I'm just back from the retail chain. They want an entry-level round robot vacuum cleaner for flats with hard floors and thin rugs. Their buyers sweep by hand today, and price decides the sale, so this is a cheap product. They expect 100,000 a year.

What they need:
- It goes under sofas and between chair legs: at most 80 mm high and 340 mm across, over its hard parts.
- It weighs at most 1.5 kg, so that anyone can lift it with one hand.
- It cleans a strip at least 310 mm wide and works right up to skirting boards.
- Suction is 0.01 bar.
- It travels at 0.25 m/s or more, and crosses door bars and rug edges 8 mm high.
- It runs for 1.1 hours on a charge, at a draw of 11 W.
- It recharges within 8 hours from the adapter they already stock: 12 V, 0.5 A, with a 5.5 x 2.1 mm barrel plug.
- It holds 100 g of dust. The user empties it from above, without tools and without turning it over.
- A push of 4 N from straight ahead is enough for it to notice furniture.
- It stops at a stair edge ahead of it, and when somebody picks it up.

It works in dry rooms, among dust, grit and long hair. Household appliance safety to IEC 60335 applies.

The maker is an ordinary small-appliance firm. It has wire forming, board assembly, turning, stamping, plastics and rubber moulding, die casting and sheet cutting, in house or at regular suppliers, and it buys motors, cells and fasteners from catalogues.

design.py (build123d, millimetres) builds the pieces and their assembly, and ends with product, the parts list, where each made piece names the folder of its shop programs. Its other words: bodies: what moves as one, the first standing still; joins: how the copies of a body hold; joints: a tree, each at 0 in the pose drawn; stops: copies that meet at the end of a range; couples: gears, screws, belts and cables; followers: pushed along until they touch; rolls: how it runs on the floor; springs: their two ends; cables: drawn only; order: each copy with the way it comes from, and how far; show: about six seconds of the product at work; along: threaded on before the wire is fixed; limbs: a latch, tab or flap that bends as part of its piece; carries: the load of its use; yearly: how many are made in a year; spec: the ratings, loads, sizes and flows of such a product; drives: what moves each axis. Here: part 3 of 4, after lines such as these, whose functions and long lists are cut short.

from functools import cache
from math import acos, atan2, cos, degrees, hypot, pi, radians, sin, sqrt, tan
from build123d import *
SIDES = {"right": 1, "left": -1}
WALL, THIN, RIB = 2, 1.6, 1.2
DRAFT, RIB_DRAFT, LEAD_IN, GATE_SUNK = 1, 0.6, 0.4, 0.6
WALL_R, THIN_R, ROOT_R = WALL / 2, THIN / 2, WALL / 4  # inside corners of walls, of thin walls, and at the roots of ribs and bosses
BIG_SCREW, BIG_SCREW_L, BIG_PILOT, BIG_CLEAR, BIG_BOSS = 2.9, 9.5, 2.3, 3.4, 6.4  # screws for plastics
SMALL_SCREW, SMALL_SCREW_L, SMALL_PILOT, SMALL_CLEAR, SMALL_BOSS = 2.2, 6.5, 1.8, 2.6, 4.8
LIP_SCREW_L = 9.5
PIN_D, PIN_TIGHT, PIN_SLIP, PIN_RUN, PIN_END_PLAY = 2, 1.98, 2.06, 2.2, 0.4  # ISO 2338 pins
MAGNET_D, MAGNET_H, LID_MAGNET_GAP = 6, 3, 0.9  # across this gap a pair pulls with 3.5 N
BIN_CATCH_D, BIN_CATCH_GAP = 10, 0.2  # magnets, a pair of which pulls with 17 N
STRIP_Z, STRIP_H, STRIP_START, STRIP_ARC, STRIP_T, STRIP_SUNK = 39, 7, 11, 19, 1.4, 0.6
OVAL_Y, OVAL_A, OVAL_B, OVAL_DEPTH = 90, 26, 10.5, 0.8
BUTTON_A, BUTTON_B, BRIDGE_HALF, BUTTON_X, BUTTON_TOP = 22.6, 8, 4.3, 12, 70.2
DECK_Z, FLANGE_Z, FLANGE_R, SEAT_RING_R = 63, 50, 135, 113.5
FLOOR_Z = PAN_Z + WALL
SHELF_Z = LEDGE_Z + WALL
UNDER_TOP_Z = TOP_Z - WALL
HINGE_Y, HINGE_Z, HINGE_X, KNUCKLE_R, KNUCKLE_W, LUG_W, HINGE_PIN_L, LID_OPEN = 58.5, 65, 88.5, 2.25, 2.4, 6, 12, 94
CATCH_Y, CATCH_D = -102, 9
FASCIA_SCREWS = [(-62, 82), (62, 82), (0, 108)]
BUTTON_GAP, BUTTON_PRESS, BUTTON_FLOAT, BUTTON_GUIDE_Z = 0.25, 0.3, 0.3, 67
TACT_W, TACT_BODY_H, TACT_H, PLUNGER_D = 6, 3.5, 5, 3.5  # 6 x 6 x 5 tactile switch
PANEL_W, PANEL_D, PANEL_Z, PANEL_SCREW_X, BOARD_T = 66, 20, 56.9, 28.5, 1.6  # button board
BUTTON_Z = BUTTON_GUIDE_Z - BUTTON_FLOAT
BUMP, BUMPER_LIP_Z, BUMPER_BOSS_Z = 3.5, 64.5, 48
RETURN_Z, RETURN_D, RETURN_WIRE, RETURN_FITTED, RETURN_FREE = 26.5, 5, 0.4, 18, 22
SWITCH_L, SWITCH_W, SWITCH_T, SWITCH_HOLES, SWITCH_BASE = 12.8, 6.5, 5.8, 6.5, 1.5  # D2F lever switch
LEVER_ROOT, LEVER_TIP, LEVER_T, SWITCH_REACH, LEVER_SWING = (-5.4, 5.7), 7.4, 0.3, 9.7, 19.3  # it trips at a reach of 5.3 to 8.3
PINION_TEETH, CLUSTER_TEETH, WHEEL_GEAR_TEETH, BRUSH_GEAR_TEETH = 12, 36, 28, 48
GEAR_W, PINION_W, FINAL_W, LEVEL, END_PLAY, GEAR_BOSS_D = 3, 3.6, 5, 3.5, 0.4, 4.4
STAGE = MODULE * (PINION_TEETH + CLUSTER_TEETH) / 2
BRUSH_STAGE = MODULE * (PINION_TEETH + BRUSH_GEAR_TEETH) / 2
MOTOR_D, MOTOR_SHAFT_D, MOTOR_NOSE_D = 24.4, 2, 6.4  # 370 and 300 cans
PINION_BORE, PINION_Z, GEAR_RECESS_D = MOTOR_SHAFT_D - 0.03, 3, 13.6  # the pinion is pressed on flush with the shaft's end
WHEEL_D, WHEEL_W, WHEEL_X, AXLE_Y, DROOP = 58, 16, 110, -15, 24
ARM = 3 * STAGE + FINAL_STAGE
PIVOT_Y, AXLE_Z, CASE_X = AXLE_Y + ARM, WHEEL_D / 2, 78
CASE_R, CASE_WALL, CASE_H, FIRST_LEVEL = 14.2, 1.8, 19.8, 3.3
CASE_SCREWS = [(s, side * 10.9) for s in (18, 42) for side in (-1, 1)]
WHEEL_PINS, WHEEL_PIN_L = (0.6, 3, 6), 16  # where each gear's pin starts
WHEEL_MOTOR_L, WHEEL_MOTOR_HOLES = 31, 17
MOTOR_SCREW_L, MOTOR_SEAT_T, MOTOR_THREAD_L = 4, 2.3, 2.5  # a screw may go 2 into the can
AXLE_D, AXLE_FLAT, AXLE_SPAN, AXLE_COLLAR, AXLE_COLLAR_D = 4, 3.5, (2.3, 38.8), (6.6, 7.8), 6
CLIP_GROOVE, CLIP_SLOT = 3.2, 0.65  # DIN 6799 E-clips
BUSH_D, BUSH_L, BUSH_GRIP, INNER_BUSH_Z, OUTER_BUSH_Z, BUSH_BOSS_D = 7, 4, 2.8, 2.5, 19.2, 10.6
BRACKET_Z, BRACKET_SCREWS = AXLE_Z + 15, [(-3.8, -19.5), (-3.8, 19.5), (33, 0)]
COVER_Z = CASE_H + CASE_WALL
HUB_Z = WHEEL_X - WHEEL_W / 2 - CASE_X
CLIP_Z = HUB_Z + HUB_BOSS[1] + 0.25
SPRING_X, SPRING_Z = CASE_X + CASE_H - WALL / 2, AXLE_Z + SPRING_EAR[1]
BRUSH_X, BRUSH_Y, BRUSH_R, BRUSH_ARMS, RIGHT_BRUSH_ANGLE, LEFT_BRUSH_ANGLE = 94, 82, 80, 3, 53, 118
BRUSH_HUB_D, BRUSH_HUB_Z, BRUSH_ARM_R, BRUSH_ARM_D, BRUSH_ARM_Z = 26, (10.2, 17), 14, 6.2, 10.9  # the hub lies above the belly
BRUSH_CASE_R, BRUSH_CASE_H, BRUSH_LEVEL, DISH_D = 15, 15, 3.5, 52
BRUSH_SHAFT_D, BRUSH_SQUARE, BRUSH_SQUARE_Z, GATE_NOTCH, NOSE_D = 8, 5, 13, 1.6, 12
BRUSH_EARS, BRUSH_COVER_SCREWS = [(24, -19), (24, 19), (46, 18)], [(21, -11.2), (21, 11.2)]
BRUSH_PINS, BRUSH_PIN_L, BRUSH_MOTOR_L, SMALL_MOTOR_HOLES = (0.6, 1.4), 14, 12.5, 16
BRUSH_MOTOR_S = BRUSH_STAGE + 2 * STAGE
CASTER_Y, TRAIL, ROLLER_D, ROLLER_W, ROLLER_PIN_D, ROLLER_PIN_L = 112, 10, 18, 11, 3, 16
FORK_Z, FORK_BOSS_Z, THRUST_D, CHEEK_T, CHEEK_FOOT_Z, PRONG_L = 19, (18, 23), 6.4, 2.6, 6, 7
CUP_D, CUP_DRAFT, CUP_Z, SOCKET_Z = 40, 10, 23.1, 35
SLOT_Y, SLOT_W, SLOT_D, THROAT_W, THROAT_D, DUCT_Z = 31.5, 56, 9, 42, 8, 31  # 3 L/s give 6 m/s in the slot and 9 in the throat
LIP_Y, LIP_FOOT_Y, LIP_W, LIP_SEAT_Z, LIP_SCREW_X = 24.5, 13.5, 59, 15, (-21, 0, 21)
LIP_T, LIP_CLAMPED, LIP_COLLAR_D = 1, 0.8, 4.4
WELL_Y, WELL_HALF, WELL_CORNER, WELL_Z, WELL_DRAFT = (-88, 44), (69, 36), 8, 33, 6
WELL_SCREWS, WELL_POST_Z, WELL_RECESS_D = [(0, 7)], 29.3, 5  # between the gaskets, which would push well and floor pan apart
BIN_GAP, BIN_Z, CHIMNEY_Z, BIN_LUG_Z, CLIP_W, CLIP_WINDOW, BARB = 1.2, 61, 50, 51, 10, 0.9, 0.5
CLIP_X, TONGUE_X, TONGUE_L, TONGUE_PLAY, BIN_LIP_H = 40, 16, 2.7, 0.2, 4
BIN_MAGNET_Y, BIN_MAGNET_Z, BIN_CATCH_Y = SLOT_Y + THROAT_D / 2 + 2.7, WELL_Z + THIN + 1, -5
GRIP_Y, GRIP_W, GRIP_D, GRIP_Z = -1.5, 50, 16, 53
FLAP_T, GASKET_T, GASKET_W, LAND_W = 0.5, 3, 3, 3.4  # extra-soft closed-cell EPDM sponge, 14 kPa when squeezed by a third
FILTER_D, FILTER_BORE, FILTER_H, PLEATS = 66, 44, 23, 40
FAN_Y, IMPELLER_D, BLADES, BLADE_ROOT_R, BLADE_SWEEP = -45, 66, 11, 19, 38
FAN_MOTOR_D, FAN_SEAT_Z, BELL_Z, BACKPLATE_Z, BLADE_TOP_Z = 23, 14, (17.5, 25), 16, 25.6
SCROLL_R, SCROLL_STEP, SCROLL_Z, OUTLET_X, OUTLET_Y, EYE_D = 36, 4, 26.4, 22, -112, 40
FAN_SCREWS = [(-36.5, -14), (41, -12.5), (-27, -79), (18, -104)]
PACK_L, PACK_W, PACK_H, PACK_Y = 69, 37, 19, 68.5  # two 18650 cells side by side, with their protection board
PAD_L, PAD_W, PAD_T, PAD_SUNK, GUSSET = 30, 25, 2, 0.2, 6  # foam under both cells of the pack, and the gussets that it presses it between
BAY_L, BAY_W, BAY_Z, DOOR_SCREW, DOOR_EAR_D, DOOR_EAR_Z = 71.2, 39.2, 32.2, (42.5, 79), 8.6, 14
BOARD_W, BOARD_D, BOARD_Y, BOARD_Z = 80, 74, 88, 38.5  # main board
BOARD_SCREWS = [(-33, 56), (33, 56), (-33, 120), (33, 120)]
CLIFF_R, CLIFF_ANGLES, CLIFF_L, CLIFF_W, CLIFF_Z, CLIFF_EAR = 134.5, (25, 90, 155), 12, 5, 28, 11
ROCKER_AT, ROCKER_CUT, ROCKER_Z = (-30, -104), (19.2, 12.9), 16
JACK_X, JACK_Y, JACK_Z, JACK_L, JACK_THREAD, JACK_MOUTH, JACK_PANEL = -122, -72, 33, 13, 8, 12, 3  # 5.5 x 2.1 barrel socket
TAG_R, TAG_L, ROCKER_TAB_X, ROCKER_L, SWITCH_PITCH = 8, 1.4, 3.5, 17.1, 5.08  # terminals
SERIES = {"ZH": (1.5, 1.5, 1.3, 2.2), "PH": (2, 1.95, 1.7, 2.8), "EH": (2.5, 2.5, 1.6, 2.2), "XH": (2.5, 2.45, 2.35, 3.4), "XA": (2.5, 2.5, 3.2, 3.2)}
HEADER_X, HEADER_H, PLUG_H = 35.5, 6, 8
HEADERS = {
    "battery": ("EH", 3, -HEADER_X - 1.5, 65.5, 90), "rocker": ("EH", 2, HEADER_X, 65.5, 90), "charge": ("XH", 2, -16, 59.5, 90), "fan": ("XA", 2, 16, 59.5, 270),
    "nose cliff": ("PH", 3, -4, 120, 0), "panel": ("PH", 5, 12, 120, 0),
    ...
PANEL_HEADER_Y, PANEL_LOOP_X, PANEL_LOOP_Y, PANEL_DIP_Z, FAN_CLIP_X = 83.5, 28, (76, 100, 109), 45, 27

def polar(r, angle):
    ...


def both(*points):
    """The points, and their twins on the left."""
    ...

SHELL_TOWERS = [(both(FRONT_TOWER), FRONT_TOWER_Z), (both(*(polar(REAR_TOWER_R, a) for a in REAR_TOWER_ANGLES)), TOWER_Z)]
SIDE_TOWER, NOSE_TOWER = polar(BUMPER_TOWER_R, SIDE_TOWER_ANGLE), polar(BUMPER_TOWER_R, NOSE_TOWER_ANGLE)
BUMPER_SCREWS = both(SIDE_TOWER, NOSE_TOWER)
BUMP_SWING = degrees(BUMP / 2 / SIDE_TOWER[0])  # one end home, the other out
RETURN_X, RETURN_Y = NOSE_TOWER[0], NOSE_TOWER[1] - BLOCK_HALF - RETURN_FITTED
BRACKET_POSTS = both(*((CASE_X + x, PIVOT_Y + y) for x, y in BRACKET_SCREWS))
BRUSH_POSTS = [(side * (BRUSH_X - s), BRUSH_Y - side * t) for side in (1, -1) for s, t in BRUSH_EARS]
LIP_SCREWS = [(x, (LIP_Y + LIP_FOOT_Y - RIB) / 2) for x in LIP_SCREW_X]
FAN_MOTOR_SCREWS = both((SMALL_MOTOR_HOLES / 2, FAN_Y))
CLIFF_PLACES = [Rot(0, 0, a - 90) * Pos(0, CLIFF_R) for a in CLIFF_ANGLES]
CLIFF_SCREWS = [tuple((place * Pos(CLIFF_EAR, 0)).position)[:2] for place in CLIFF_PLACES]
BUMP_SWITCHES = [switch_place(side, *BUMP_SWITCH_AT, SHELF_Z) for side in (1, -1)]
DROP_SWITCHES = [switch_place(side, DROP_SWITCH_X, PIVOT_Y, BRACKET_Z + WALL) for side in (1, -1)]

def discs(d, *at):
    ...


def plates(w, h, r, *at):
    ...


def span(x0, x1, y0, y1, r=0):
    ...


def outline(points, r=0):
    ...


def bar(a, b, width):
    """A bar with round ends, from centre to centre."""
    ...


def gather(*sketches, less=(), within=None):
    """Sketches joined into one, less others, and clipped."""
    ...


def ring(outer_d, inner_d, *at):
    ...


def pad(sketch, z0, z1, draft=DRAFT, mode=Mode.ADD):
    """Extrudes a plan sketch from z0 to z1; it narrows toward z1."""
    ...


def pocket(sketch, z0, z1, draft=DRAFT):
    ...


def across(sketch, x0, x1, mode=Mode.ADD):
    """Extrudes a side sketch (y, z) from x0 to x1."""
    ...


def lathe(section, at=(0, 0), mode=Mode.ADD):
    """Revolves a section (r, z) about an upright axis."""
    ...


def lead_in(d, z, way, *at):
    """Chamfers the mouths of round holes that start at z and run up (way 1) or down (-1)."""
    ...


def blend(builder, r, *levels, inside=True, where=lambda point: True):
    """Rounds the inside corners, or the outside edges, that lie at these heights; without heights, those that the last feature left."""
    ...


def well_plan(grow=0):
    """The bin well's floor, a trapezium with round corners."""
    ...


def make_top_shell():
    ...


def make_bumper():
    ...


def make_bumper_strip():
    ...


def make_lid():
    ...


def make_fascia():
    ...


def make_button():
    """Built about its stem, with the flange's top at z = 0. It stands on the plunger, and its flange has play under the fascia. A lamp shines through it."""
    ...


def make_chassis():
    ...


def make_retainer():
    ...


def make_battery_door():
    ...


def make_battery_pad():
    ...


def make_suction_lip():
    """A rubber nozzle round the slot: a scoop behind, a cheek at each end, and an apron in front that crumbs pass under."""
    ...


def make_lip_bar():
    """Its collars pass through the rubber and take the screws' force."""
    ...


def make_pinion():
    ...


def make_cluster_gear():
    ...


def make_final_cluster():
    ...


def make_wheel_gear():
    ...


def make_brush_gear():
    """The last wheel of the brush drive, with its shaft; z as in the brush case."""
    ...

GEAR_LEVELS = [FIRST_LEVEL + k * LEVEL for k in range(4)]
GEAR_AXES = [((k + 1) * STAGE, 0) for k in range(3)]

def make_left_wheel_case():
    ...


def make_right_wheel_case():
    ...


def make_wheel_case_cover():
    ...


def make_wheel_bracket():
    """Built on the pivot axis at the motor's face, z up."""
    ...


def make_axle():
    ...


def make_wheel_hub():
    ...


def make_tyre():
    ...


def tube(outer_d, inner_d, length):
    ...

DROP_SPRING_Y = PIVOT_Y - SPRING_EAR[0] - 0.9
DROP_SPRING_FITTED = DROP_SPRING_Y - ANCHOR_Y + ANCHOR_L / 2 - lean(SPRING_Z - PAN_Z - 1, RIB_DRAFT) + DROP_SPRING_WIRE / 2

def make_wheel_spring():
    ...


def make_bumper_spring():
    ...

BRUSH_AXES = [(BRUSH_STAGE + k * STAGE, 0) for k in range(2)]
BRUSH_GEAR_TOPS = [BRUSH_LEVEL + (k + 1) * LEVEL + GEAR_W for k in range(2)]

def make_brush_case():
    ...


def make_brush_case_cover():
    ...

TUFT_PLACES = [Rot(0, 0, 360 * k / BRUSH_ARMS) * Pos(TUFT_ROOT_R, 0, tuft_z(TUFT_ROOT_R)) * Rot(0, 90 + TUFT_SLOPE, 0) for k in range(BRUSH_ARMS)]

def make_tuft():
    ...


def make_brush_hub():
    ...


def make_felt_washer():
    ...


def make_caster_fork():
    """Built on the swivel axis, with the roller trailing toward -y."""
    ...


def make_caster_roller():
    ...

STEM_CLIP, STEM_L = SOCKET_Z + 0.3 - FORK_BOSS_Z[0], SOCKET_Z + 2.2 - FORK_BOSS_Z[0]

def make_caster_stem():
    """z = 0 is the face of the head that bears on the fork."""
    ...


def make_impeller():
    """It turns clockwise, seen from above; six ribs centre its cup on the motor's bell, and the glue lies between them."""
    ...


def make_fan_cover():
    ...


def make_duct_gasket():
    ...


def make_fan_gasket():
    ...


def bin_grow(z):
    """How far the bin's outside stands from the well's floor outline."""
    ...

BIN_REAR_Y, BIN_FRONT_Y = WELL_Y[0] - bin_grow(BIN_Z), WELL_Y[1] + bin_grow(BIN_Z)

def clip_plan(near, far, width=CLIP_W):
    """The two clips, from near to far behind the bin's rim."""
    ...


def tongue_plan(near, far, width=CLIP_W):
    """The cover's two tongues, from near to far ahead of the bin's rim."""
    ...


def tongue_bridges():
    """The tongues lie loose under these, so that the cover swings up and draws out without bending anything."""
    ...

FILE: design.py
@cache
def make_bin():
    floor, fan, outside = WELL_Z + THIN, (0, FAN_Y), bin_grow(BIN_Z)
    with BuildPart() as tub:
        pad(well_plan(outside), BIN_Z, WELL_Z)
        blend(tub, THIN_R + THIN, WELL_Z, inside=False)
        pad(clip_plan(-1, BARB + 0.2), BIN_Z, BIN_LUG_Z, RIB_DRAFT)
        add(tongue_bridges())
        pocket(well_plan(outside - THIN + 0.1), BIN_Z, floor)
        # Inlet chimney, whose thick front wall carries the flap, and the filter's spigot
        pad(span(-THROAT_W / 2 - WALL, THROAT_W / 2 + WALL, SLOT_Y - THROAT_D / 2 - WALL, BIN_MAGNET_Y, 3), floor, CHIMNEY_Z, RIB_DRAFT)
        blend(tub, THIN_R, floor)
        pad(discs(FILTER_BORE, fan), floor, floor + 3, 0)
        # Step under the magnet that tells the board that the bin is in, and ribs beside it
        pad(plates(MAGNET_D + RIB, MAGNET_H + WALL, 0, (0, BIN_MAGNET_Y + MAGNET_H / 2)), floor - 0.5, BIN_MAGNET_Z, 0)
        pad(plates(RIB, MAGNET_H + WALL, 0, *both((MAGNET_D / 2 + RIB / 2 + 0.05, BIN_MAGNET_Y + MAGNET_H / 2))), floor - 0.5, BIN_MAGNET_Z + MAGNET_D, RIB_DRAFT)
        # Seat of the magnet that draws it down onto its gaskets
        seat_z = WELL_Z + MAGNET_H + BIN_CATCH_GAP / 2
        pad(discs(BIN_CATCH_D + 3, (0, BIN_CATCH_Y)), floor, seat_z + RIB)
        blend(tub, ROOT_R)
        pocket(discs(BIN_CATCH_D + 0.1, (0, BIN_CATCH_Y)), WELL_Z, seat_z, 0)
        lead_in(BIN_CATCH_D + 0.1, WELL_Z, 1, (0, BIN_CATCH_Y))
        pocket(plates(THROAT_W, THROAT_D, 2, (0, SLOT_Y)), WELL_Z, CHIMNEY_Z, RIB_DRAFT)
        pocket(discs(EYE_D + 1, fan), WELL_Z, floor + 3, RIB_DRAFT)
    return tub.part


@cache
def make_bin_cover():
    outside, top, tab = bin_grow(BIN_Z), BIN_Z + THIN, BARB + 0.3
    with BuildPart() as cover:
        thumb_tab = plates(24, 6, 2, (0, BIN_REAR_Y))
        pad(gather(well_plan(outside), thumb_tab, tongue_plan(-1, TONGUE_L - 0.2), clip_plan(-1, tab + RIB + 0.2, CLIP_W + 4)), BIN_Z, top, 0)
        pad(gather(well_plan(outside - THIN - 0.05), less=[well_plan(outside - THIN - RIB - 0.05)]), BIN_Z, BIN_Z - BIN_LIP_H, RIB_DRAFT)
        within_lip = well_plan(outside - THIN - RIB / 2).face()
        blend(cover, THIN_R, BIN_Z, where=lambda point: within_lip.is_inside((point.X, point.Y, 0)))
        # Clips, each with a window over its barb, which leads in at 25 degrees and lets go at 45
        pad(clip_plan(tab, tab + RIB + 0.1), BIN_Z, BIN_LUG_Z - 2.8, RIB_DRAFT)
        barb = [(BIN_REAR_Y - y, BIN_LUG_Z - z) for y, z in ((0.1, BARB), (0.1, 0.9), (tab + 0.2, 2.7), (tab + 0.2, -0.4))]
        for x in (CLIP_X, -CLIP_X):
            across(outline(barb), x - CLIP_W / 2 + 1.3, x + CLIP_W / 2 - 1.3)
        pocket(clip_plan(-CLIP_WINDOW, tab, CLIP_W - 1), BIN_Z, top, 0)
        # Finger wells with the grip between them, and the ring that holds the filter down
        pad(plates(GRIP_W + 2 * THIN, GRIP_D + 2 * THIN, 6, (0, GRIP_Y)), BIN_Z, GRIP_Z - THIN, 3)
        blend(cover, THIN_R)
        blend(cover, THIN_R + THIN, GRIP_Z - THIN, inside=False)
        pocket(gather(plates(GRIP_W, GRIP_D, 4.4, (0, GRIP_Y)), less=[plates(WALL, GRIP_D + 2, 0, (0, GRIP_Y))]), top, GRIP_Z, 3)
        blend(cover, THIN_R)
        pad(ring(FILTER_BORE + 2 * RIB, FILTER_BORE, (0, FAN_Y)), BIN_Z, WELL_Z + THIN + FILTER_H, RIB_DRAFT)
        blend(cover, ROOT_R)
    return cover.part


FLAP_ROOT_Y = THROAT_D / 2


@cache
def make_inlet_flap():
    with BuildPart() as flap:
        pad(span(-THROAT_W / 2 - THIN, THROAT_W / 2 + THIN, -THROAT_D / 2 - THIN, BIN_MAGNET_Y - SLOT_Y - 0.2, 2.5), 0, FLAP_T, 0)
    return flap.part


# Boards, bare


@cache
def make_main_board():
    with BuildPart() as board:
        pad(gather(plates(BOARD_W, BOARD_D, 3), less=[discs(2.7, *((x, y - BOARD_Y) for x, y in BOARD_SCREWS))]), 0, BOARD_T, 0)
    return board.part


@cache
def make_button_board():
    with BuildPart() as board:
        pad(gather(plates(PANEL_W, PANEL_D, 2), less=[discs(2.7, *both((PANEL_SCREW_X, 0)))]), 0, BOARD_T, 0)
    return board.part


# Bought parts, to their catalogue sizes


@cache
def make_screw(d, length, head_d, head_h, point):
    """A pan-head screw with a cross recess; the head bears on z = 0."""
    with BuildPart() as screw:
        tip_r = 0.1 * d if point > 1 else d / 2 - point
        lathe([(0, -length), (tip_r, -length), (d / 2, point - length), (d / 2, 0), (head_d / 2, 0), (head_d / 2, head_h * 0.55),
               (head_d * 0.32, head_h), (0, head_h)])
        pocket(gather(plates(d * 0.9, d * 0.2, 0), plates(d * 0.2, d * 0.9, 0)), head_h, head_h * 0.35, 0)
    return screw.part


@cache
def make_pin(d, length):
    with BuildPart() as pin:
        Cylinder(d / 2, length, align=(Align.CENTER, Align.CENTER, Align.MIN))
        chamfer(pin.edges().filter_by(GeomType.CIRCLE), d / 10)
    return pin.part


@cache
def make_e_clip():
    with BuildPart() as clip:
        pad(gather(ring(7, CLIP_GROOVE), less=[outline([(0, -1.3), (4, -1.7), (4, 1.7), (0, 1.3)])]), 0, 0.6, 0)
    return clip.part


@cache
def make_bush():
    return tube(BUSH_D, AXLE_D + 0.04, BUSH_L)


@cache
def make_magnet(d=MAGNET_D):
    with BuildPart() as magnet:
        Cylinder(d / 2, MAGNET_H, align=(Align.CENTER, Align.CENTER, Align.MIN))
        chamfer(magnet.edges().filter_by(GeomType.CIRCLE), 0.15)
    return magnet.part


def motor_can(length, holes, thread):
    """The face is z = 0 and the shaft points to +z; two solder tags stand on the end cap."""
    with BuildPart() as can:
        pad(discs(MOTOR_D), -length, 0, 0)
        blend(can, 1, 0, inside=False)
        pad(discs(MOTOR_NOSE_D), 0, 1.5, 0)
        pad(plates(2, 0.5, 0, *both((TAG_R, 0))), -length - TAG_L, -length, 0)
        pocket(discs(MOTOR_SHAFT_D + 0.1), 1.5, -4, 0)
        pocket(discs(17), -4, 2 - length, 0)
        pocket(discs(thread, (0, holes / 2), (0, -holes / 2)), 0, -MOTOR_THREAD_L, 0)
    return can.part


def motor_rotor(length):
    with BuildPart() as rotor:
        pad(discs(16.2), -4.3, 2.3 - length, 0)
        pad(discs(MOTOR_SHAFT_D), -4.3, PINION_Z + PINION_W, 0)
    return rotor.part


@cache
def make_wheel_motor():
    return motor_can(WHEEL_MOTOR_L, WHEEL_MOTOR_HOLES, 3)


@cache
def make_wheel_motor_rotor():
    return motor_rotor(WHEEL_MOTOR_L)


@cache
def make_brush_motor():
    return motor_can(BRUSH_MOTOR_L, SMALL_MOTOR_HOLES, 2)


@cache
def make_brush_motor_rotor():
    return motor_rotor(BRUSH_MOTOR_L)


@cache
def make_fan_motor():
    """Base, driver and wound stator of the outer-rotor motor."""
    bell, top = (z - FAN_SEAT_Z for z in BELL_Z)
    with BuildPart() as stator:
        pad(discs(FAN_MOTOR_D - 1), 0, bell - 0.4, 0)
        pad(discs(FAN_MOTOR_D - 5), bell - 0.4, top - 1.4, 0)
        pocket(discs(2.1), top, 1, 0)
        pocket(discs(2, *both((SMALL_MOTOR_HOLES / 2, 0))), 0, bell - 0.7, 0)
    return stator.part


@cache
def make_fan_motor_rotor():
    bell, top = (z - FAN_SEAT_Z for z in BELL_Z)
    with BuildPart() as rotor:
        pad(discs(FAN_MOTOR_D), bell, top, 0)
        blend(rotor, 1, top, inside=False)
        pocket(discs(FAN_MOTOR_D - 4.4), bell, top - 1, 0)
        pad(discs(2), 1.2, top - 1, 0)
    return rotor.part


@cache
def make_filter():
    """Pleated paper between two soft caps; the open one stretches over the bin's spigot."""
    pleats = [polar(FILTER_D / 2 - 1 if k % 2 else FILTER_BORE / 2 + 3, 180 * k / PLEATS) for k in range(2 * PLEATS)]
    with BuildPart() as cartridge:
        pad(outline(pleats), 0, FILTER_H, 0)
        pad(discs(FILTER_D), 0, WALL, 0)
        pad(discs(FILTER_D), FILTER_H - WALL, FILTER_H, 0)
        pocket(discs(FILTER_BORE - 0.5), 0, FILTER_H - WALL, 0)
    return cartridge.part


@cache
def make_battery():
    with BuildPart() as pack:
        across(plates(PACK_W, PACK_H, PACK_H / 2 - 0.5, (0, PACK_H / 2)), -PACK_L / 2, PACK_L / 2)
    return pack.part


@cache
def make_cliff_sensor():
    """An infrared pair in a shroud under its board; z = 0 is the board's underside."""
    with BuildPart() as sensor:
        pad(gather(span(-CLIFF_L / 2 - 1.5, CLIFF_EAR + 3, -3.5, 3.5), less=[discs(SMALL_CLEAR, (CLIFF_EAR, 0))]), 0, RIB, 0)
        pad(plates(CLIFF_L, CLIFF_W, 0), 0, SHELF_Z + 0.3 - CLIFF_Z, 0)
        pad(discs(3, *both((2.6, 0))), 0, SHELF_Z - 1.5 - CLIFF_Z, 0)
    return sensor.part


@cache
def make_lever_switch():
    """Lying on its side, about the middle of its two holes; the lever faces +y."""
    half = SWITCH_T / 2
    with BuildPart() as switch:
        pad(span(-SWITCH_L / 2, SWITCH_L / 2, -SWITCH_BASE, SWITCH_W - SWITCH_BASE), -half, half, 0)
        pad(plates(2, 2.6, 0, (LEVER_ROOT[0], LEVER_ROOT[1] - 0.3)), -half, half, 0)
        pocket(plates(3, 2, 0, (LEVER_ROOT[0], LEVER_ROOT[1] + 0.3)), 0.8 - half, half - 0.8, 0)
        pocket(discs(0.9, LEVER_ROOT), -half, half, 0)
        pad(plates(0.9, 3.5, 0, *((x, -SWITCH_BASE - 1.75) for x in (-SWITCH_PITCH, 0, SWITCH_PITCH))), -0.25, 0.25, 0)
        pocket(discs(PIN_D, *both((SWITCH_HOLES / 2, 0))), -half, half, 0)
    return switch.part


@cache
def make_switch_lever():
    half = SWITCH_T / 2
    with BuildPart() as lever:
        pad(bar(LEVER_ROOT, (LEVER_TIP, SWITCH_REACH - LEVER_T / 2), LEVER_T), 0.9 - half, half - 0.9, 0)
        pad(discs(0.8, LEVER_ROOT), -half, half, 0)
    return lever.part


@cache
def make_tact_switch():
    with BuildPart() as switch:
        pad(plates(TACT_W, TACT_W, 0), 0, TACT_BODY_H, 0)
        pocket(plates(4.1, 4.1, 0), TACT_BODY_H, TACT_BODY_H - 1 - BUTTON_PRESS, 0)
    return switch.part


@cache
def make_tact_plunger():
    with BuildPart() as plunger:
        pad(discs(PLUNGER_D), TACT_BODY_H - 1, TACT_H, 0)
        pad(plates(4, 4, 0), TACT_BODY_H - 1, TACT_BODY_H, 0)
    return plunger.part


def pin_row(series, ways):
    return [((k - (ways - 1) / 2) * SERIES[series][0], 0) for k in range(ways)]


def shroud_plan(series, ways, inset=0):
    pitch, beyond, ahead, behind = SERIES[series]
    half = pitch * (ways - 1) / 2 + beyond - inset
    return span(-half, half, inset - behind, ahead - inset)


def key_plan(series, play=0):
    return span(-0.6 - play, 0.6 + play, -SERIES[series][3], -1.2)


@cache
def make_header(series, ways):
    with BuildPart() as header:
        pad(shroud_plan(series, ways), 0, HEADER_H, 0)
        pocket(gather(shroud_plan(series, ways, 0.5), key_plan(series, 0.1)), HEADER_H, 1.5, 0)
        pad(plates(0.5, 0.5, 0, *pin_row(series, ways)), 1.5, HEADER_H - 1, 0)
    return header.part


@cache
def make_plug(series, ways):
    cavity = min(1.5, SERIES[series][0] - 0.3)
    with BuildPart() as plug:
        pad(gather(shroud_plan(series, ways, 0.48), key_plan(series)), 1.5, PLUG_H, 0)
        pad(shroud_plan(series, ways), PLUG_H - 1, PLUG_H, 0)
        pocket(plates(0.5, 0.5, 0, *pin_row(series, ways)), 1.5, HEADER_H - 0.5, 0)
        pocket(plates(cavity, cavity, 0, *pin_row(series, ways)), PLUG_H, PLUG_H - 1, 0)
    return plug.part


@cache
def make_rocker_switch():
    with BuildPart() as switch:
        pad(plates(21, 15, 0), 0, 2, 0)
        pad(plates(19, 12.7, 0), 0, -11, 0)
        pad(plates(0.8, 4.8, 0, *both((ROCKER_TAB_X, 0))), -11, -ROCKER_L, 0)
        extrude(Plane.XZ * outline([(-8.3, 2), (8.3, 2), (8.3, 5.1), (0, 3.1), (-8.3, 3.1)]), amount=5, both=True)
    return switch.part


@cache
def make_charge_socket():
    with BuildPart() as socket:
        lathe([(0, -JACK_L), (3.25, -JACK_L), (3.25, -8), (4, -8), (4, 0), (5, 0), (5, 2), (2.85, 2), (2.85, -7), (1, -7), (1, 0.5), (0, 0.5)])
    return socket.part


@cache
def make_socket_nut():
    with BuildPart() as nut:
        with BuildSketch():
            RegularPolygon(13 / 2, 6, major_radius=False)
            Circle(JACK_THREAD / 2, mode=Mode.SUBTRACT)
        extrude(amount=4)
    return nut.part


# Places. Of each pair, the first copy is the right one.

FLIP = Rot(180, 0, 0)
ARMS = [Plane((side * CASE_X, PIVOT_Y, AXLE_Z), x_dir=(0, -1, 0), z_dir=(side, 0, 0)).location for side in SIDES.values()]
AXLES = [arm * Pos(ARM, 0) for arm in ARMS]
DRIVES = [Pos(side * BRUSH_X, BRUSH_Y, SHELF_Z) * Rot(0, 0, 90 + 90 * side) for side in SIDES.values()]
BRUSH_TURNS = [RIGHT_BRUSH_ANGLE - 180, LEFT_BRUSH_ANGLE]
BRUSHES = [drive * Pos(0, 0, -SHELF_Z) * Rot(0, 0, turn) for drive, turn in zip(DRIVES, BRUSH_TURNS)]
BRUSH_MOTORS = [drive * Pos(BRUSH_MOTOR_S, 0, BRUSH_CASE_H + CASE_WALL) * FLIP for drive in DRIVES]
STAGE_RATIO, FINAL_RATIO, BRUSH_RATIO = (count / PINION_TEETH for count in (CLUSTER_TEETH, WHEEL_GEAR_TEETH, BRUSH_GEAR_TEETH))
ROLLER_AT = (0, CASTER_Y - TRAIL, ROLLER_D / 2)
FORWARD, SIDEWAYS = Rot(-90, 0, 0), Rot(0, 90, 0)
JACK = Pos(JACK_X, JACK_Y, JACK_Z) * Rot(0, -90, 0)
HEADER_PLACES = {name: Pos(x, y, BOARD_Z + BOARD_T) * Rot(0, 0, turn) for name, (_, _, x, y, turn) in HEADERS.items()}
HEADER_PLACES["battery"] *= Pos(0, 0, -BOARD_T) * FLIP
PANEL_HEADER = Pos(0, PANEL_HEADER_Y, PANEL_Z) * FLIP
FILTER_Z, TACT_Z = WELL_Z + THIN, PANEL_Z + BOARD_T


def brush_cluster_place(drive, turn, k):
    return drive * Pos(*BRUSH_AXES[k], BRUSH_GEAR_TOPS[k]) * Rot(0, 0, -turn * BRUSH_RATIO * (-STAGE_RATIO) ** k) * FLIP

def headers_of(series, ways):
    return [HEADER_PLACES[name] for name, header in HEADERS.items() if header[:2] == (series, ways)]


if __name__ == "__main__":
    big = make_screw(BIG_SCREW, BIG_SCREW_L, 5.5, 2.4, 2.3)
    small = make_screw(SMALL_SCREW, SMALL_SCREW_L, 4.2, 1.8, 1.8)
    long = make_screw(SMALL_SCREW, LIP_SCREW_L, 4.2, 1.8, 1.8)
    m3, m2 = make_screw(3, MOTOR_SCREW_L, 5.6, 2.4, 0.35), make_screw(2, MOTOR_SCREW_L, 4, 1.6, 0.25)
    assembly = Compound(children=[
        make_chassis(),  # Chassis-1
        make_top_shell(),  # Top shell-1
        *[Pos(*at, z - WALL) * FLIP * big for places, z in SHELL_TOWERS for at in places],  # Shell screw
        *[Pos(*at, WELL_POST_Z + THIN) * small for at in WELL_SCREWS],  # Well screw
        make_bumper(),  # Bumper-1
        *[Rot(0, 0, a) * make_bumper_strip() for a in (STRIP_START, 180 - STRIP_START - STRIP_ARC)],  # Bumper strip
        make_retainer(),  # Retainer-1
        *[Pos(*at, BUMPER_BOSS_Z - WALL) * FLIP * big for at in BUMPER_SCREWS],  # Bumper screw
        *[Pos(side * RETURN_X, RETURN_Y, RETURN_Z) * FORWARD * make_bumper_spring() for side in SIDES.values()],  # Bumper spring
        *[place * make_lever_switch() for place in BUMP_SWITCHES + DROP_SWITCHES],  # Lever switch
        *[place * make_switch_lever() for place in BUMP_SWITCHES + DROP_SWITCHES],  # Switch lever
        make_lid(),  # Lid-1
        *[Pos(side * HINGE_X - HINGE_PIN_L / 2, HINGE_Y, HINGE_Z) * SIDEWAYS * make_pin(PIN_D, HINGE_PIN_L) for side in SIDES.values()],  # Hinge pin
        Pos(0, CATCH_Y, UNDER_TOP_Z - MAGNET_H) * make_magnet(),  # Magnet-1
        Pos(0, CATCH_Y, UNDER_TOP_Z - 2 * MAGNET_H - LID_MAGNET_GAP) * make_magnet(),  # Magnet-2
        Pos(0, BIN_MAGNET_Y, BIN_MAGNET_Z + MAGNET_D / 2) * FORWARD * make_magnet(),  # Magnet-3
        Pos(0, BIN_CATCH_Y, WELL_Z + BIN_CATCH_GAP / 2) * make_magnet(BIN_CATCH_D),  # Bin magnet-1
        Pos(0, BIN_CATCH_Y, WELL_Z - BIN_CATCH_GAP / 2 - MAGNET_H) * make_magnet(BIN_CATCH_D),  # Bin magnet-2
        make_fascia(),  # Fascia-1
        *[Pos(*at, DECK_Z - WALL) * FLIP * small for at in FASCIA_SCREWS],  # Fascia screw
        *[Pos(side * BUTTON_X, OVAL_Y, BUTTON_Z) * Rot(0, 0, 90 - 90 * side) * make_button() for side in SIDES.values()],  # Button
        Pos(0, OVAL_Y, PANEL_Z) * make_button_board(),  # Button board-1
        *[Pos(*at, TACT_Z) * make_tact_switch() for at in both((BUTTON_X, OVAL_Y))],  # Tact switch
        *[Pos(*at, TACT_Z) * make_tact_plunger() for at in both((BUTTON_X, OVAL_Y))],  # Tact plunger
        *[Pos(*at, PANEL_Z) * FLIP * small for at in both((PANEL_SCREW_X, OVAL_Y))],  # Button board screw
        PANEL_HEADER * make_header("PH", 5),  # Panel header-1
        PANEL_HEADER * make_plug("PH", 5),  # Panel plug-1
        ARMS[0] * make_right_wheel_case(),  # Right wheel case-1
        ARMS[1] * make_left_wheel_case(),  # Left wheel case-1
        *[arm * make_wheel_case_cover() for arm in ARMS],  # Wheel case cover
        *[arm * Pos(*at, COVER_Z) * small for arm in ARMS for at in CASE_SCREWS],  # Wheel case screw
        *[arm * make_wheel_motor() for arm in ARMS],  # Wheel motor
        *[arm * make_wheel_motor_rotor() for arm in ARMS],  # Wheel motor rotor
        *[arm * Pos(0, side * WHEEL_MOTOR_HOLES / 2, MOTOR_SEAT_T) * m3 for arm in ARMS for side in (1, -1)],  # Wheel motor screw, nylon patch
        *[arm * Pos(0, 0, PINION_Z) * make_pinion() for arm in ARMS],  # Pinion
        *[arm * Pos(*at, z) * make_pin(PIN_D, WHEEL_PIN_L) for arm in ARMS for at, z in zip(GEAR_AXES, WHEEL_PINS)],  # Wheel gear pin
        *[arm * Pos(*GEAR_AXES[k], GEAR_LEVELS[k]) * make_cluster_gear() for arm in ARMS for k in range(2)],  # Cluster gear
        *[arm * Pos(*GEAR_AXES[2], GEAR_LEVELS[2]) * make_final_cluster() for arm in ARMS],  # Final cluster
        *[axle * Pos(0, 0, GEAR_LEVELS[3]) * make_wheel_gear() for axle in AXLES],  # Wheel gear
        *[axle * make_axle() for axle in AXLES],  # Axle
        *[axle * Pos(0, 0, z) * make_bush() for axle in AXLES for z in (INNER_BUSH_Z, OUTER_BUSH_Z)],  # Bush
        *[axle * Pos(0, 0, HUB_Z) * make_wheel_hub() for axle in AXLES],  # Wheel hub
        *[axle * Pos(0, 0, HUB_Z) * make_tyre() for axle in AXLES],  # Tyre
        *[axle * Pos(0, 0, CLIP_Z) * Rot(0, 0, 90) * make_e_clip() for axle in AXLES],  # E clip
        *[Pos(side * CASE_X, PIVOT_Y, AXLE_Z) * Rot(0, 0, 90 - 90 * side) * make_wheel_bracket() for side in SIDES.values()],  # Wheel bracket
        *[Pos(*at, BRACKET_Z + WALL) * big for at in BRACKET_POSTS],  # Bracket screw
        *[Pos(side * SPRING_X, DROP_SPRING_Y - DROP_SPRING_FITTED, SPRING_Z) * FORWARD * make_wheel_spring() for side in SIDES.values()],  # Wheel spring
        *[drive * make_brush_case() for drive in DRIVES],  # Brush case
        *[drive * make_brush_case_cover() for drive in DRIVES],  # Brush case cover
        *[drive * Pos(*at, BRUSH_CASE_H + CASE_WALL) * small for drive in DRIVES for at in BRUSH_COVER_SCREWS],  # Brush case screw
        *[Pos(*at, SHELF_Z + WALL) * big for at in BRUSH_POSTS],  # Brush drive screw
        *[motor * make_brush_motor() for motor in BRUSH_MOTORS],  # Brush motor
        *[motor * make_brush_motor_rotor() for motor in BRUSH_MOTORS],  # Brush motor rotor
        *[motor * Pos(0, side * SMALL_MOTOR_HOLES / 2, MOTOR_SEAT_T) * m2 for motor in BRUSH_MOTORS for side in (1, -1)],  # Small motor screw, nylon patch
        *[motor * Pos(0, 0, PINION_Z) * Rot(0, 0, turn * BRUSH_RATIO * STAGE_RATIO**2) * make_pinion() for motor, turn in zip(BRUSH_MOTORS, BRUSH_TURNS)],  # Pinion
        *[drive * Pos(*at, z) * make_pin(PIN_D, BRUSH_PIN_L) for drive in DRIVES for at, z in zip(BRUSH_AXES, BRUSH_PINS)],  # Brush gear pin
        *[brush_cluster_place(drive, turn, k) * make_cluster_gear() for drive, turn in zip(DRIVES, BRUSH_TURNS) for k in range(2)],  # Cluster gear
        *[brush * Pos(0, 0, SHELF_Z) * make_brush_gear() for brush in BRUSHES],  # Brush gear
        *[brush * Pos(0, 0, BRUSH_HUB_Z[1]) * make_felt_washer() for brush in BRUSHES],  # Felt washer
        *[brush * make_brush_hub() for brush in BRUSHES],  # Brush hub
        *[brush * place * make_tuft() for brush in BRUSHES for place in TUFT_PLACES],  # Bristle tuft
        *[brush * Pos(0, 0, BRUSH_SQUARE_Z - THIN) * FLIP * small for brush in BRUSHES],  # Brush screw
        Pos(0, CASTER_Y) * make_caster_fork(),  # Caster fork-1
        Pos(0, CASTER_Y, FORK_BOSS_Z[0]) * make_caster_stem(),  # Caster stem-1
        Pos(0, CASTER_Y, FORK_BOSS_Z[0] + STEM_CLIP) * make_e_clip(),  # E clip-3
        Pos(*ROLLER_AT) * SIDEWAYS * make_caster_roller(),  # Caster roller-1
        Pos(*ROLLER_AT) * SIDEWAYS * Pos(0, 0, -ROLLER_PIN_L / 2) * make_pin(ROLLER_PIN_D, ROLLER_PIN_L),  # Roller pin-1
        make_suction_lip(),  # Suction lip-1
        make_lip_bar(),  # Lip bar-1
        *[Pos(*at, LIP_SEAT_Z - LIP_CLAMPED - WALL) * FLIP * long for at in LIP_SCREWS],  # Lip screw
        Pos(0, FAN_Y, FAN_SEAT_Z) * make_fan_motor(),  # Fan motor-1
        Pos(0, FAN_Y, FAN_SEAT_Z) * make_fan_motor_rotor(),  # Fan motor rotor-1
        *[Pos(*at, FAN_SEAT_Z - WALL) * FLIP * m2 for at in FAN_MOTOR_SCREWS],  # Small motor screw, nylon patch
        Pos(0, FAN_Y) * make_impeller(),  # Impeller-1
        make_fan_cover(),  # Fan cover-1
        *[Pos(*at, SCROLL_Z + CASE_WALL) * big for at in FAN_SCREWS],  # Fan cover screw
        Pos(0, SLOT_Y, DUCT_Z) * make_duct_gasket(),  # Duct gasket-1
        Pos(0, FAN_Y, DUCT_Z) * make_fan_gasket(),  # Fan gasket-1
        make_bin(),  # Bin-1
        make_bin_cover(),  # Bin cover-1
        Pos(0, SLOT_Y, CHIMNEY_Z) * make_inlet_flap(),  # Inlet flap-1
        Pos(0, FAN_Y, FILTER_Z) * make_filter(),  # Filter-1
        Pos(0, PACK_Y, BAY_Z - PACK_H) * make_battery(),  # Battery-1
        make_battery_door(),  # Battery door-1
        Pos(0, PACK_Y, FLOOR_Z - PAD_SUNK) * make_battery_pad(),  # Battery pad-1
        *[Pos(*at, DOOR_EAR_Z - THIN) * FLIP * small for at in both(DOOR_SCREW)],  # Door screw
        Pos(0, BOARD_Y, BOARD_Z) * make_main_board(),  # Main board-1
        *[Pos(*at, BOARD_Z + BOARD_T) * small for at in BOARD_SCREWS],  # Main board screw
        *[place * make_header("PH", 2) for place in headers_of("PH", 2)],  # PH2 header
        *[place * make_plug("PH", 2) for place in headers_of("PH", 2)],  # PH2 plug
        *[place * make_header("PH", 3) for place in headers_of("PH", 3)],  # PH3 header
        *[place * make_plug("PH", 3) for place in headers_of("PH", 3)],  # PH3 plug
        *[place * make_header("PH", 5) for place in headers_of("PH", 5)],  # PH5 header
        *[place * make_plug("PH", 5) for place in headers_of("PH", 5)],  # PH5 plug
        *[place * make_header("EH", 2) for place in headers_of("EH", 2)],  # EH2 header
        *[place * make_plug("EH", 2) for place in headers_of("EH", 2)],  # EH2 plug
        *[place * make_header("EH", 3) for place in headers_of("EH", 3)],  # EH3 header
        *[place * make_plug("EH", 3) for place in headers_of("EH", 3)],  # EH3 plug
        *[place * make_header("XH", 2) for place in headers_of("XH", 2)],  # XH2 header
        *[place * make_plug("XH", 2) for place in headers_of("XH", 2)],  # XH2 plug
        *[place * make_header("XA", 2) for place in headers_of("XA", 2)],  # XA2 header
        *[place * make_plug("XA", 2) for place in headers_of("XA", 2)],  # XA2 plug
        *[place * make_header("ZH", 2) for place in headers_of("ZH", 2)],  # ZH2 header
        *[place * make_plug("ZH", 2) for place in headers_of("ZH", 2)],  # ZH2 plug
        *[place * Pos(0, 0, CLIFF_Z) * make_cliff_sensor() for place in CLIFF_PLACES],  # Cliff sensor
        *[Pos(*at, CLIFF_Z + RIB) * small for at in CLIFF_SCREWS],  # Sensor screw
        Pos(*ROCKER_AT, ROCKER_Z) * FLIP * make_rocker_switch(),  # Rocker switch-1
        JACK * make_charge_socket(),  # Charge socket-1
        JACK * FLIP * Pos(0, 0, JACK_PANEL) * make_socket_nut(),  # Socket nut-1
    ])


# The product

UP, DOWN, AHEAD, BACK = [0, 0, 1], [0, 0, -1], [0, 1, 0], [0, -1, 0]
BLACK, SATIN, WHITE = "#161616 plastic", "#2c2c2c plastic", "white plastic"


def copies(name, first, last=None):
    return [f"{name}-{k}" for k in range(first, (last or first) + 1)]


def share(name, n, each, skip=0):
    """The copies of a piece that belong to side n."""
    return copies(name, skip + (n - 1) * each + 1, skip + n * each)


def upper(connectors):
    """All but the battery's."""
    return [copy for copy in connectors if not copy.startswith("EH3")]


def put(names, way=UP, travel=40):
    return {"put": [names] if isinstance(names, str) else names, "from": way, "travel": travel}


def made(name, material, finish, **more):
    return name, {"folder": name.lower().replace(" ", "_"), "material": material, "finish": finish, **more}


def bought(name, sold_as, finish=None, **more):
    return name, {"bought": sold_as, **({"finish": finish} if finish else {}), **more}


def tapped(d, pitch, depth, *at):
    return [{"male": False, "d": d, "pitch": pitch, "from": [x, y, 0], "to": [x, y, depth]} for x, y in at]


def hinge(name, on, moves, at, axis, **more):
    return {"name": name, "type": "hinge", "on": on, "moves": moves, "at": list(at), "axis": axis, **more}


def slide(name, at, axis, travel, start=0, **more):
    return {"name": name, "type": "slide", "on": "frame", "moves": name, "at": list(at), "axis": axis, "range": [start, travel], **more}


WHEEL_MOTOR = "brushed DC motor 370, 7.4 V 3 W 6000 rpm, with knurled shaft, suppression capacitor and leads"
BRUSH_MOTOR = "brushed DC motor 300, 7.4 V 1 W 6000 rpm, with knurled shaft, suppression capacitor and leads"
FAN_MOTOR = "brushless outrunner fan motor with driver, 7.4 V 6 W 13000 rpm"
LEVER_SWITCH, TACT_SWITCH = "lever microswitch D2F-01FL, 0.25 N, 30 V 0.1 A, with leads", "tactile switch 6x6x5, 12 V 50 mA"
CONNECTORS = {f"{series}{ways}": (f"JST {series} {ways}-way", {"ZH": 1, "PH": 2}.get(series, 3), len(headers_of(series, ways))) for series, ways, *_ in HEADERS.values()}

pieces = dict([
    *(made(name, "ABS", BLACK) for name in ("Chassis", "Top shell", "Bumper", "Retainer", "Battery door", "Lip bar", "Fan cover", "Wheel bracket",
                                            "Right wheel case", "Left wheel case", "Wheel case cover")),
    *(made(name, "PA6", BLACK) for name in ("Wheel hub", "Brush case", "Brush case cover")),
    made("Lid", "ABS", SATIN), made("Fascia", "ABS", SATIN), made("Button", "PC", "#e3cf96 translucent plastic"), made("Impeller", "PBT-GF30", WHITE),
    made("Bin", "ABS", "clear"), made("Bin cover", "ABS", "clear"), made("Brush hub", "PP", BLACK),
    *(made(name, "acetal (POM)", WHITE) for name in ("Cluster gear", "Wheel gear", "Brush gear")),
    made("Pinion", "PA6", WHITE), made("Final cluster", "PA6", WHITE), made("Caster fork", "acetal (POM)", BLACK), made("Caster roller", "PA6", WHITE),
    made("Tyre", "rubber NR", "black rubber"), made("Bumper strip", "rubber EPDM", "black rubber"), made("Suction lip", "rubber EPDM", "black rubber"),
    made("Inlet flap", "rubber EPDM", "black rubber"), made("Duct gasket", "foam", "dark grey foam"), made("Fan gasket", "foam", "dark grey foam"),
    made("Battery pad", "foam", "dark grey foam"), made("Felt washer", "felt", "grey felt"),
    made("Axle", "cold-heading steel C10C", "nickel steel"), made("Caster stem", "cold-heading steel C10C", "nickel steel"),
    made("Wheel spring", "stainless steel 304", "stainless steel"), made("Bumper spring", "stainless steel 304", "stainless steel"),
    made("Main board", "FR4", "green"), made("Button board", "FR4", "green"),
    *(bought(name, f"TAPPING {BIG_SCREW}x{BIG_SCREW_L}") for name in ("Shell screw", "Bumper screw", "Bracket screw", "Brush drive screw", "Fan cover screw")),
    *(bought(name, f"TAPPING {SMALL_SCREW}x{SMALL_SCREW_L}") for name in ("Fascia screw", "Button board screw", "Main board screw", "Wheel case screw",
                                                                          "Brush case screw", "Brush screw", "Door screw", "Sensor screw", "Well screw")),
    bought("Lip screw", f"TAPPING {SMALL_SCREW}x{LIP_SCREW_L}"),
    bought("Wheel motor screw, nylon patch", f"ISO7045 M3x{MOTOR_SCREW_L}"), bought("Small motor screw, nylon patch", f"ISO7045 M2x{MOTOR_SCREW_L}"),
    bought("E clip", f"DIN6799 {CLIP_GROOVE}"),
    bought("Hinge pin", f"hinge pin {PIN_D} x {HINGE_PIN_L}, knurled in the middle", "steel", material="stainless steel 304"),
    bought("Wheel gear pin", f"ISO2338 {PIN_D}x{WHEEL_PIN_L}"), bought("Brush gear pin", f"ISO2338 {PIN_D}x{BRUSH_PIN_L}"),
    bought("Roller pin", f"axle pin {ROLLER_PIN_D} x {ROLLER_PIN_L}, knurled in the middle", "steel", material="stainless steel 304"),
    bought("Magnet", f"MAGNET {MAGNET_D}x{MAGNET_H}"), bought("Bin magnet", f"MAGNET {BIN_CATCH_D}x{MAGNET_H}"),
    bought("Bush", "oil-filled sintered bronze bush 4x7x4", "bronze", material="sintered bronze", grams=0.7),
    bought("Wheel motor", WHEEL_MOTOR, "zinc steel", grams=36, threads=tapped(3, 0.5, -MOTOR_THREAD_L, (0, WHEEL_MOTOR_HOLES / 2), (0, -WHEEL_MOTOR_HOLES / 2))),
    bought("Wheel motor rotor", WHEEL_MOTOR, "steel", grams=15),
    bought("Brush motor", BRUSH_MOTOR, "zinc steel", grams=17, threads=tapped(2, 0.4, -MOTOR_THREAD_L, (0, SMALL_MOTOR_HOLES / 2), (0, -SMALL_MOTOR_HOLES / 2))),
    bought("Brush motor rotor", BRUSH_MOTOR, "steel", grams=5),
    bought("Fan motor", FAN_MOTOR, "aluminium", grams=15, threads=tapped(2, 0.4, 2.8, *both((SMALL_MOTOR_HOLES / 2, 0)))),
    bought("Fan motor rotor", FAN_MOTOR, "zinc steel", grams=9),
    bought("Bristle tuft", "nylon bristle tuft 3.6 x 75", BLACK, material="PA6", grams=0.5),
    bought("Filter", "pleated round filter cartridge 66 x 44 x 23", "white", material="felt", grams=12),
    bought("Battery", "Li-ion battery pack 2S 18650, 7.4 V 2 Ah, with protection board and thermistor", "blue plastic", grams=98),
    bought("Cliff sensor", "infrared reflective sensor module 3.3 V", BLACK, grams=1.5),
    bought("Lever switch", LEVER_SWITCH, BLACK, grams=0.5), bought("Switch lever", LEVER_SWITCH, "stainless steel", grams=0.1),
    bought("Tact switch", TACT_SWITCH, BLACK, grams=0.2), bought("Tact plunger", TACT_SWITCH, BLACK, grams=0.05),
    bought("Rocker switch", "SWITCH rocker"), bought("Charge socket", "JACK 5.5x2.1"), bought("Socket nut", "ISO4035 M8x1"),
    *(bought(f"{kind} header", f"{sold_as} connector header, {amps} A", WHITE, grams=0.2) for kind, (sold_as, amps, _) in CONNECTORS.items()),
    *(bought(f"{kind} plug", f"{sold_as} connector plug with crimp contacts, {amps} A", WHITE, grams=0.2) for kind, (sold_as, amps, _) in CONNECTORS.items()),
])
pieces.update({"Panel header": pieces["PH5 header"], "Panel plug": pieces["PH5 plug"]})
headers, plugs = ([copy for kind, (_, _, count) in CONNECTORS.items() for copy in copies(f"{kind} {part}", 1, count)] for part in ("header", "plug"))

bodies = {
    "frame": ["Chassis-1"],
    "bumper": ["Bumper-1", *copies("Bumper strip", 1, 2), "Retainer-1", *copies("Bumper screw", 1, 4)],
    "lid": ["Lid-1", "Magnet-1", *copies("Hinge pin", 1, 2)],
    "bin": ["Bin-1", "Bin cover-1", "Inlet flap-1", "Filter-1", "Magnet-3", "Bin magnet-1"],
    "caster": ["Caster fork-1", "Caster stem-1", "E clip-3"],
    "roller": ["Caster roller-1", "Roller pin-1"],
    "fan": ["Fan motor rotor-1", "Impeller-1"],
}
joints = [
    # The bumper floats: a hit ahead slides it back onto both switches, a hit on one side swings that end alone onto its own
    {"name": "bumper", "type": "turn-slide", "on": "frame", "moves": "bumper", "at": [0, NOSE_TOWER[1], SHELF_Z], "axis": BACK, "about": UP,
     "range": {"slide": [0, BUMP], "turn": [-BUMP_SWING, BUMP_SWING]}, "after": {"bumper.slide": BUMP / 2}},
    # Open, the lid leans 4 degrees past centre and rests on the toes of its beams
    hinge("lid", "frame", "lid", (0, HINGE_Y, HINGE_Z), [-1, 0, 0], range=[0, LID_OPEN], holds_by=["Magnet-1", "Magnet-2"]),
    slide("bin", (0, 0, WELL_Z), UP, 45, comes_out=True, holds_by="hand", after={"lid": LID_OPEN}),
    # The caster's stem, the gears and their pins are greased
    hinge("caster", "frame", "caster", (0, CASTER_Y, CUP_Z), UP),
    hinge("roller", "caster", "roller", ROLLER_AT, [-1, 0, 0]),
    hinge("fan", "frame", "fan", (0, FAN_Y, BELL_Z[0]), DOWN),
]
stops = [
    *({"joint": "bumper.slide", "at": at, "between": ["Retainer-1", "Chassis-1"]} for at in (0, BUMP)),
    {"joint": "lid", "at": 0, "between": ["Lid-1", "Top shell-1"]}, {"joint": "lid", "at": LID_OPEN, "between": ["Lid-1", "Top shell-1"]},
]
joins = [
    *([strip, "Bumper-1", "glue"] for strip in copies("Bumper strip", 1, 2)),
    *([f"Magnet-{k}", seat, "glue"] for k, seat in enumerate(("Lid-1", "Top shell-1", "Bin-1"), 1)),
    ["Bin magnet-1", "Bin-1", "glue"], ["Bin magnet-2", "Top shell-1", "glue"], ["Battery pad-1", "Battery door-1", "glue"],
    ["Bin cover-1", "Bin-1", "snap"], ["Inlet flap-1", "Bin-1", "glue"], ["Duct gasket-1", "Chassis-1", "glue"], ["Fan gasket-1", "Fan cover-1", "glue"],
    ["Caster stem-1", "Caster fork-1", "press"], ["Roller pin-1", "Caster roller-1", "press"], ["Roller pin-1", "Caster fork-1", "snap"],
    ["Impeller-1", "Fan motor rotor-1", "glue"],
    ["Filter-1", "Bin-1", "press"],
    ["Rocker switch-1", "Chassis-1", "snap"],
    *([header, "Main board-1", "solder"] for header in headers), ["Panel header-1", "Button board-1", "solder"],
    *([plug, header, "press"] for plug, header in zip(plugs, headers)), ["Panel plug-1", "Panel header-1", "press"],
]
drives = [{"joint": "fan", "by": ["Fan motor-1", "Fan motor rotor-1"], "rated": 0.0035, "peak": 0.005, "speed": 13000 * 6}]
couples, springs, followers, units = [], [], [], []

for n, (name, side) in enumerate(SIDES.items(), 1):
    one = lambda piece, skip=0: f"{piece}-{n + skip}"
    case, out, inward, arm = f"{name.title()} wheel case-1", [side, 0, 0], [-side, 0, 0], f"{name} arm"
    wheel_clusters, brush_clusters = share("Cluster gear", n, 2), share("Cluster gear", n, 2, 4)
    inner_bush, outer_bush = share("Bush", n, 2)

    # Each train, from the motor's pinion to the output: body, gear, place along the case, and ratio to the next
    wheel_train = [(f"{name} wheel rotor", one("Pinion"), 0, STAGE_RATIO), (f"{name} wheel gear 1", wheel_clusters[0], STAGE, STAGE_RATIO),
                   (f"{name} wheel gear 2", wheel_clusters[1], 2 * STAGE, STAGE_RATIO), (f"{name} wheel gear 3", one("Final cluster"), 3 * STAGE, FINAL_RATIO),
                   (f"{name} wheel", one("Wheel gear"), ARM, None)]
    brush_train = [(f"{name} brush rotor", one("Pinion", 2), BRUSH_MOTOR_S, STAGE_RATIO),
                   (f"{name} brush gear 1", brush_clusters[1], BRUSH_STAGE + STAGE, STAGE_RATIO),
                   (f"{name} brush gear 2", brush_clusters[0], BRUSH_STAGE, BRUSH_RATIO), (f"{name} brush", one("Brush gear"), 0, None)]
    joints.append(hinge(arm, "frame", arm, (side * CASE_X, PIVOT_Y, AXLE_Z), [1, 0, 0], range=[0, DROOP], holds_by="load", lifted=True))
    joints += [hinge(body, arm, body, (side * (CASE_X + CASE_H / 2), PIVOT_Y - s, AXLE_Z), [-1, 0, 0]) for body, _, s, _ in wheel_train]
    joints += [hinge(body, "frame", body, (side * (BRUSH_X - s), BRUSH_Y, SHELF_Z + BRUSH_CASE_H / 2), [0, 0, side]) for body, _, s, _ in brush_train]
    joints += [slide(f"{name} button", (side * BUTTON_X, OVAL_Y, BUTTON_Z), DOWN, BUTTON_PRESS, -BUTTON_FLOAT, holds_by="hand"),
               slide(f"{name} plunger", (side * BUTTON_X, OVAL_Y, TACT_Z + TACT_H), DOWN, BUTTON_PRESS, holds_by=[one("Tact switch"), one("Tact plunger")])]
    followers.append({"joint": f"{name} plunger", "between": [one("Tact plunger"), one("Button")], "toward": -1})
    for train in (wheel_train, brush_train):
        bodies.update({body: [gear] for body, gear, _, _ in train})
        couples += [{"follows": fast[0], "drive": slow[0], "ratio": -fast[3], "between": [fast[1], slow[1]]} for fast, slow in zip(train, train[1:])][::-1]
    bodies[arm] = [case, one("Wheel case cover"), one("Wheel motor"), inner_bush, outer_bush, *share("Wheel case screw", n, 4),
                   *share("Wheel motor screw, nylon patch", n, 2), *share("Wheel gear pin", n, 3)]
    bodies[f"{name} wheel rotor"].append(one("Wheel motor rotor"))
    bodies[f"{name} wheel"] += [one("Axle"), one("Wheel hub"), one("Tyre"), one("E clip")]
    bodies[f"{name} brush rotor"].append(one("Brush motor rotor"))
    bodies[f"{name} brush"] += [one("Brush hub"), one("Felt washer"), one("Brush screw"), *share("Bristle tuft", n, BRUSH_ARMS)]
    bodies.update({f"{name} button": [one("Button")], f"{name} plunger": [one("Tact plunger")]})
    drives += [{"joint": f"{name} wheel", "by": [one("Wheel motor"), one("Wheel motor rotor")], "rated": 0.1, "peak": 0.3, "speed": 570},
               {"joint": f"{name} brush", "by": [one("Brush motor"), one("Brush motor rotor")], "rated": 0.02, "peak": 0.06, "speed": 1000}]
    stops += [{"joint": arm, "at": 0, "between": [case, "Top shell-1"]}, {"joint": arm, "at": DROOP, "between": [case, "Chassis-1"]},
              {"joint": f"{name} button", "at": -BUTTON_FLOAT, "between": [one("Button"), "Fascia-1"]},
              {"joint": f"{name} button", "at": BUTTON_PRESS, "between": [one("Button"), one("Tact plunger")]},
              {"joint": f"{name} plunger", "at": BUTTON_PRESS, "between": [one("Tact plunger"), one("Tact switch")]}]
    # Pinions, wheel gear and hinge pins grip on knurls; gear pins and bushes are shut in at both ends.
    joins += [[one("Pinion"), one("Wheel motor rotor"), "press"], [one("Pinion", 2), one("Brush motor rotor"), "press"], [one("Wheel gear"), one("Axle"), "press"],
              [one("Tyre"), one("Wheel hub"), "press"], [inner_bush, case, "press"], [outer_bush, one("Wheel case cover"), "press"],
              [one("Hinge pin"), "Lid-1", "press"],
              [one("Tact switch"), "Button board-1", "solder"],
              *([pin, case, "press"] for pin in share("Wheel gear pin", n, 3)), *([pin, one("Brush case"), "press"] for pin in share("Brush gear pin", n, 2)),
              *([one("Brush hub"), tuft, "overmould"] for tuft in share("Bristle tuft", n, BRUSH_ARMS))]
    springs += [{"copy": one("Bumper spring"), "from": ["frame", [side * RETURN_X, RETURN_Y, RETURN_Z]],
                 "to": ["bumper", [side * RETURN_X, RETURN_Y + RETURN_FITTED, RETURN_Z]]},
                {"copy": one("Wheel spring"), "from": ["frame", [side * SPRING_X, DROP_SPRING_Y - DROP_SPRING_FITTED, SPRING_Z]],
                 "to": [arm, [side * SPRING_X, DROP_SPRING_Y, SPRING_Z]]}]
    for switch, place, lever, pusher in ((f"{name} bump switch", BUMP_SWITCHES[n - 1], one("Switch lever"), "Retainer-1"),
                                         (f"{name} drop switch", DROP_SWITCHES[n - 1], one("Switch lever", 2), case)):
        bodies[switch] = [lever]
        joints.append(hinge(switch, "frame", switch, (place * Pos(*LEVER_ROOT)).position, [0, 0, -round(Plane(place).z_dir.Z)], range=[0, LEVER_SWING]))
        followers.append({"joint": switch, "between": [lever, pusher], "toward": -1})
    units += [
        {"group": f"{name} axle", "steps": [put(one("Axle")), put(one("Wheel gear"), out)]},
        {"group": f"{name} case cover", "steps": [put(one("Wheel case cover")), put(outer_bush, inward, 20)]},
        {"group": f"{name} wheel", "steps": [put(one("Wheel hub")), put(one("Tyre"), out, 20)]},
        {"group": f"{name} wheel unit", "steps": [
            put(case), put(inner_bush, out), put([one("Wheel motor"), one("Wheel motor rotor")], inward), put(share("Wheel motor screw, nylon patch", n, 2), out),
            put(one("Pinion"), out),
            put(share("Wheel gear pin", n, 3), out), *(put(gear, out) for _, gear, _, _ in wheel_train[1:4]), put(f"@{name} axle", out),
            put(f"@{name} case cover", out),
            put(share("Wheel case screw", n, 4), out), put(f"@{name} wheel", out), put(one("E clip"), [0, 0, side], 8)]},
        {"group": f"{name} brush motor", "steps": [
            put(one("Brush case cover")), put([one("Brush motor"), one("Brush motor rotor")]), put(share("Small motor screw, nylon patch", n, 2), DOWN),
            put(one("Pinion", 2), DOWN)]},
        {"group": f"{name} brush drive", "steps": [
            put(one("Brush case")), put(share("Brush gear pin", n, 2)), put(one("Brush gear")), *(put(gear) for gear in brush_clusters), put(f"@{name} brush motor"),
            put(share("Brush case screw", n, 2))]},
        {"group": f"{name} brush", "steps": [put(share("Bristle tuft", n, BRUSH_ARMS)), put(one("Brush hub"))]},
    ]

order = [
    *units,
    {"group": "caster", "steps": [put("Caster fork-1"), put("Caster stem-1", DOWN)]},
    {"group": "roller", "steps": [put("Caster roller-1"), put("Roller pin-1", [1, 0, 0], 25)]},
    # Motor and impeller are balanced together, to G6.3, before they go in
    {"group": "fan", "steps": [put(["Fan motor-1", "Fan motor rotor-1"]), put("Impeller-1")]},
    {"group": "bin", "steps": [put("Bin-1"), put("Magnet-3"), put("Bin magnet-1", DOWN, 10), put("Inlet flap-1"), put("Filter-1"),
                               {"put": ["Bin cover-1"], "turn": {"at": [0, BIN_FRONT_Y, BIN_Z], "axis": [-1, 0, 0], "angle": 20}, "path": [[0, -6, 2.2], [0, 0, 30]]}]},
    {"group": "battery door", "steps": [put("Battery door-1"), put("Battery pad-1", UP, 10)]},
    {"group": "main board", "steps": [put("Main board-1"), put(upper(headers), UP, 10), put("EH3 header-1", DOWN, 10)]},
    {"group": "button board", "steps": [put("Button board-1"), *(put([f"Tact switch-{n}", f"Tact plunger-{n}"], UP, 10) for n in (1, 2)),
                                        put("Panel header-1", DOWN, 10)]},
    {"group": "fascia", "steps": [put("Fascia-1"), put(copies("Button", 1, 2), DOWN, 15), put("@button board", DOWN, 15),
                                  put(copies("Button board screw", 1, 2), DOWN)]},
    {"group": "lid", "steps": [put("Lid-1"), put("Magnet-1", DOWN, 10)]},
    {"group": "top", "steps": [put("Top shell-1"), put(["Magnet-2", "Bin magnet-2"]), put("@fascia"), put(copies("Fascia screw", 1, 3), DOWN),
                               put("Panel plug-1", DOWN, 10)]},
    {"group": "bumper", "steps": [put("Bumper-1"), put("Bumper strip-1", [1, 0, 0]), put("Bumper strip-2", [-1, 0, 0])]},
    put("Chassis-1"), put("@caster", DOWN), put("E clip-3", [-1, 0, 0], 10), put("@roller", DOWN, 20),
    put("Suction lip-1", DOWN), put("Lip bar-1", DOWN), put(copies("Lip screw", 1, 3), DOWN),
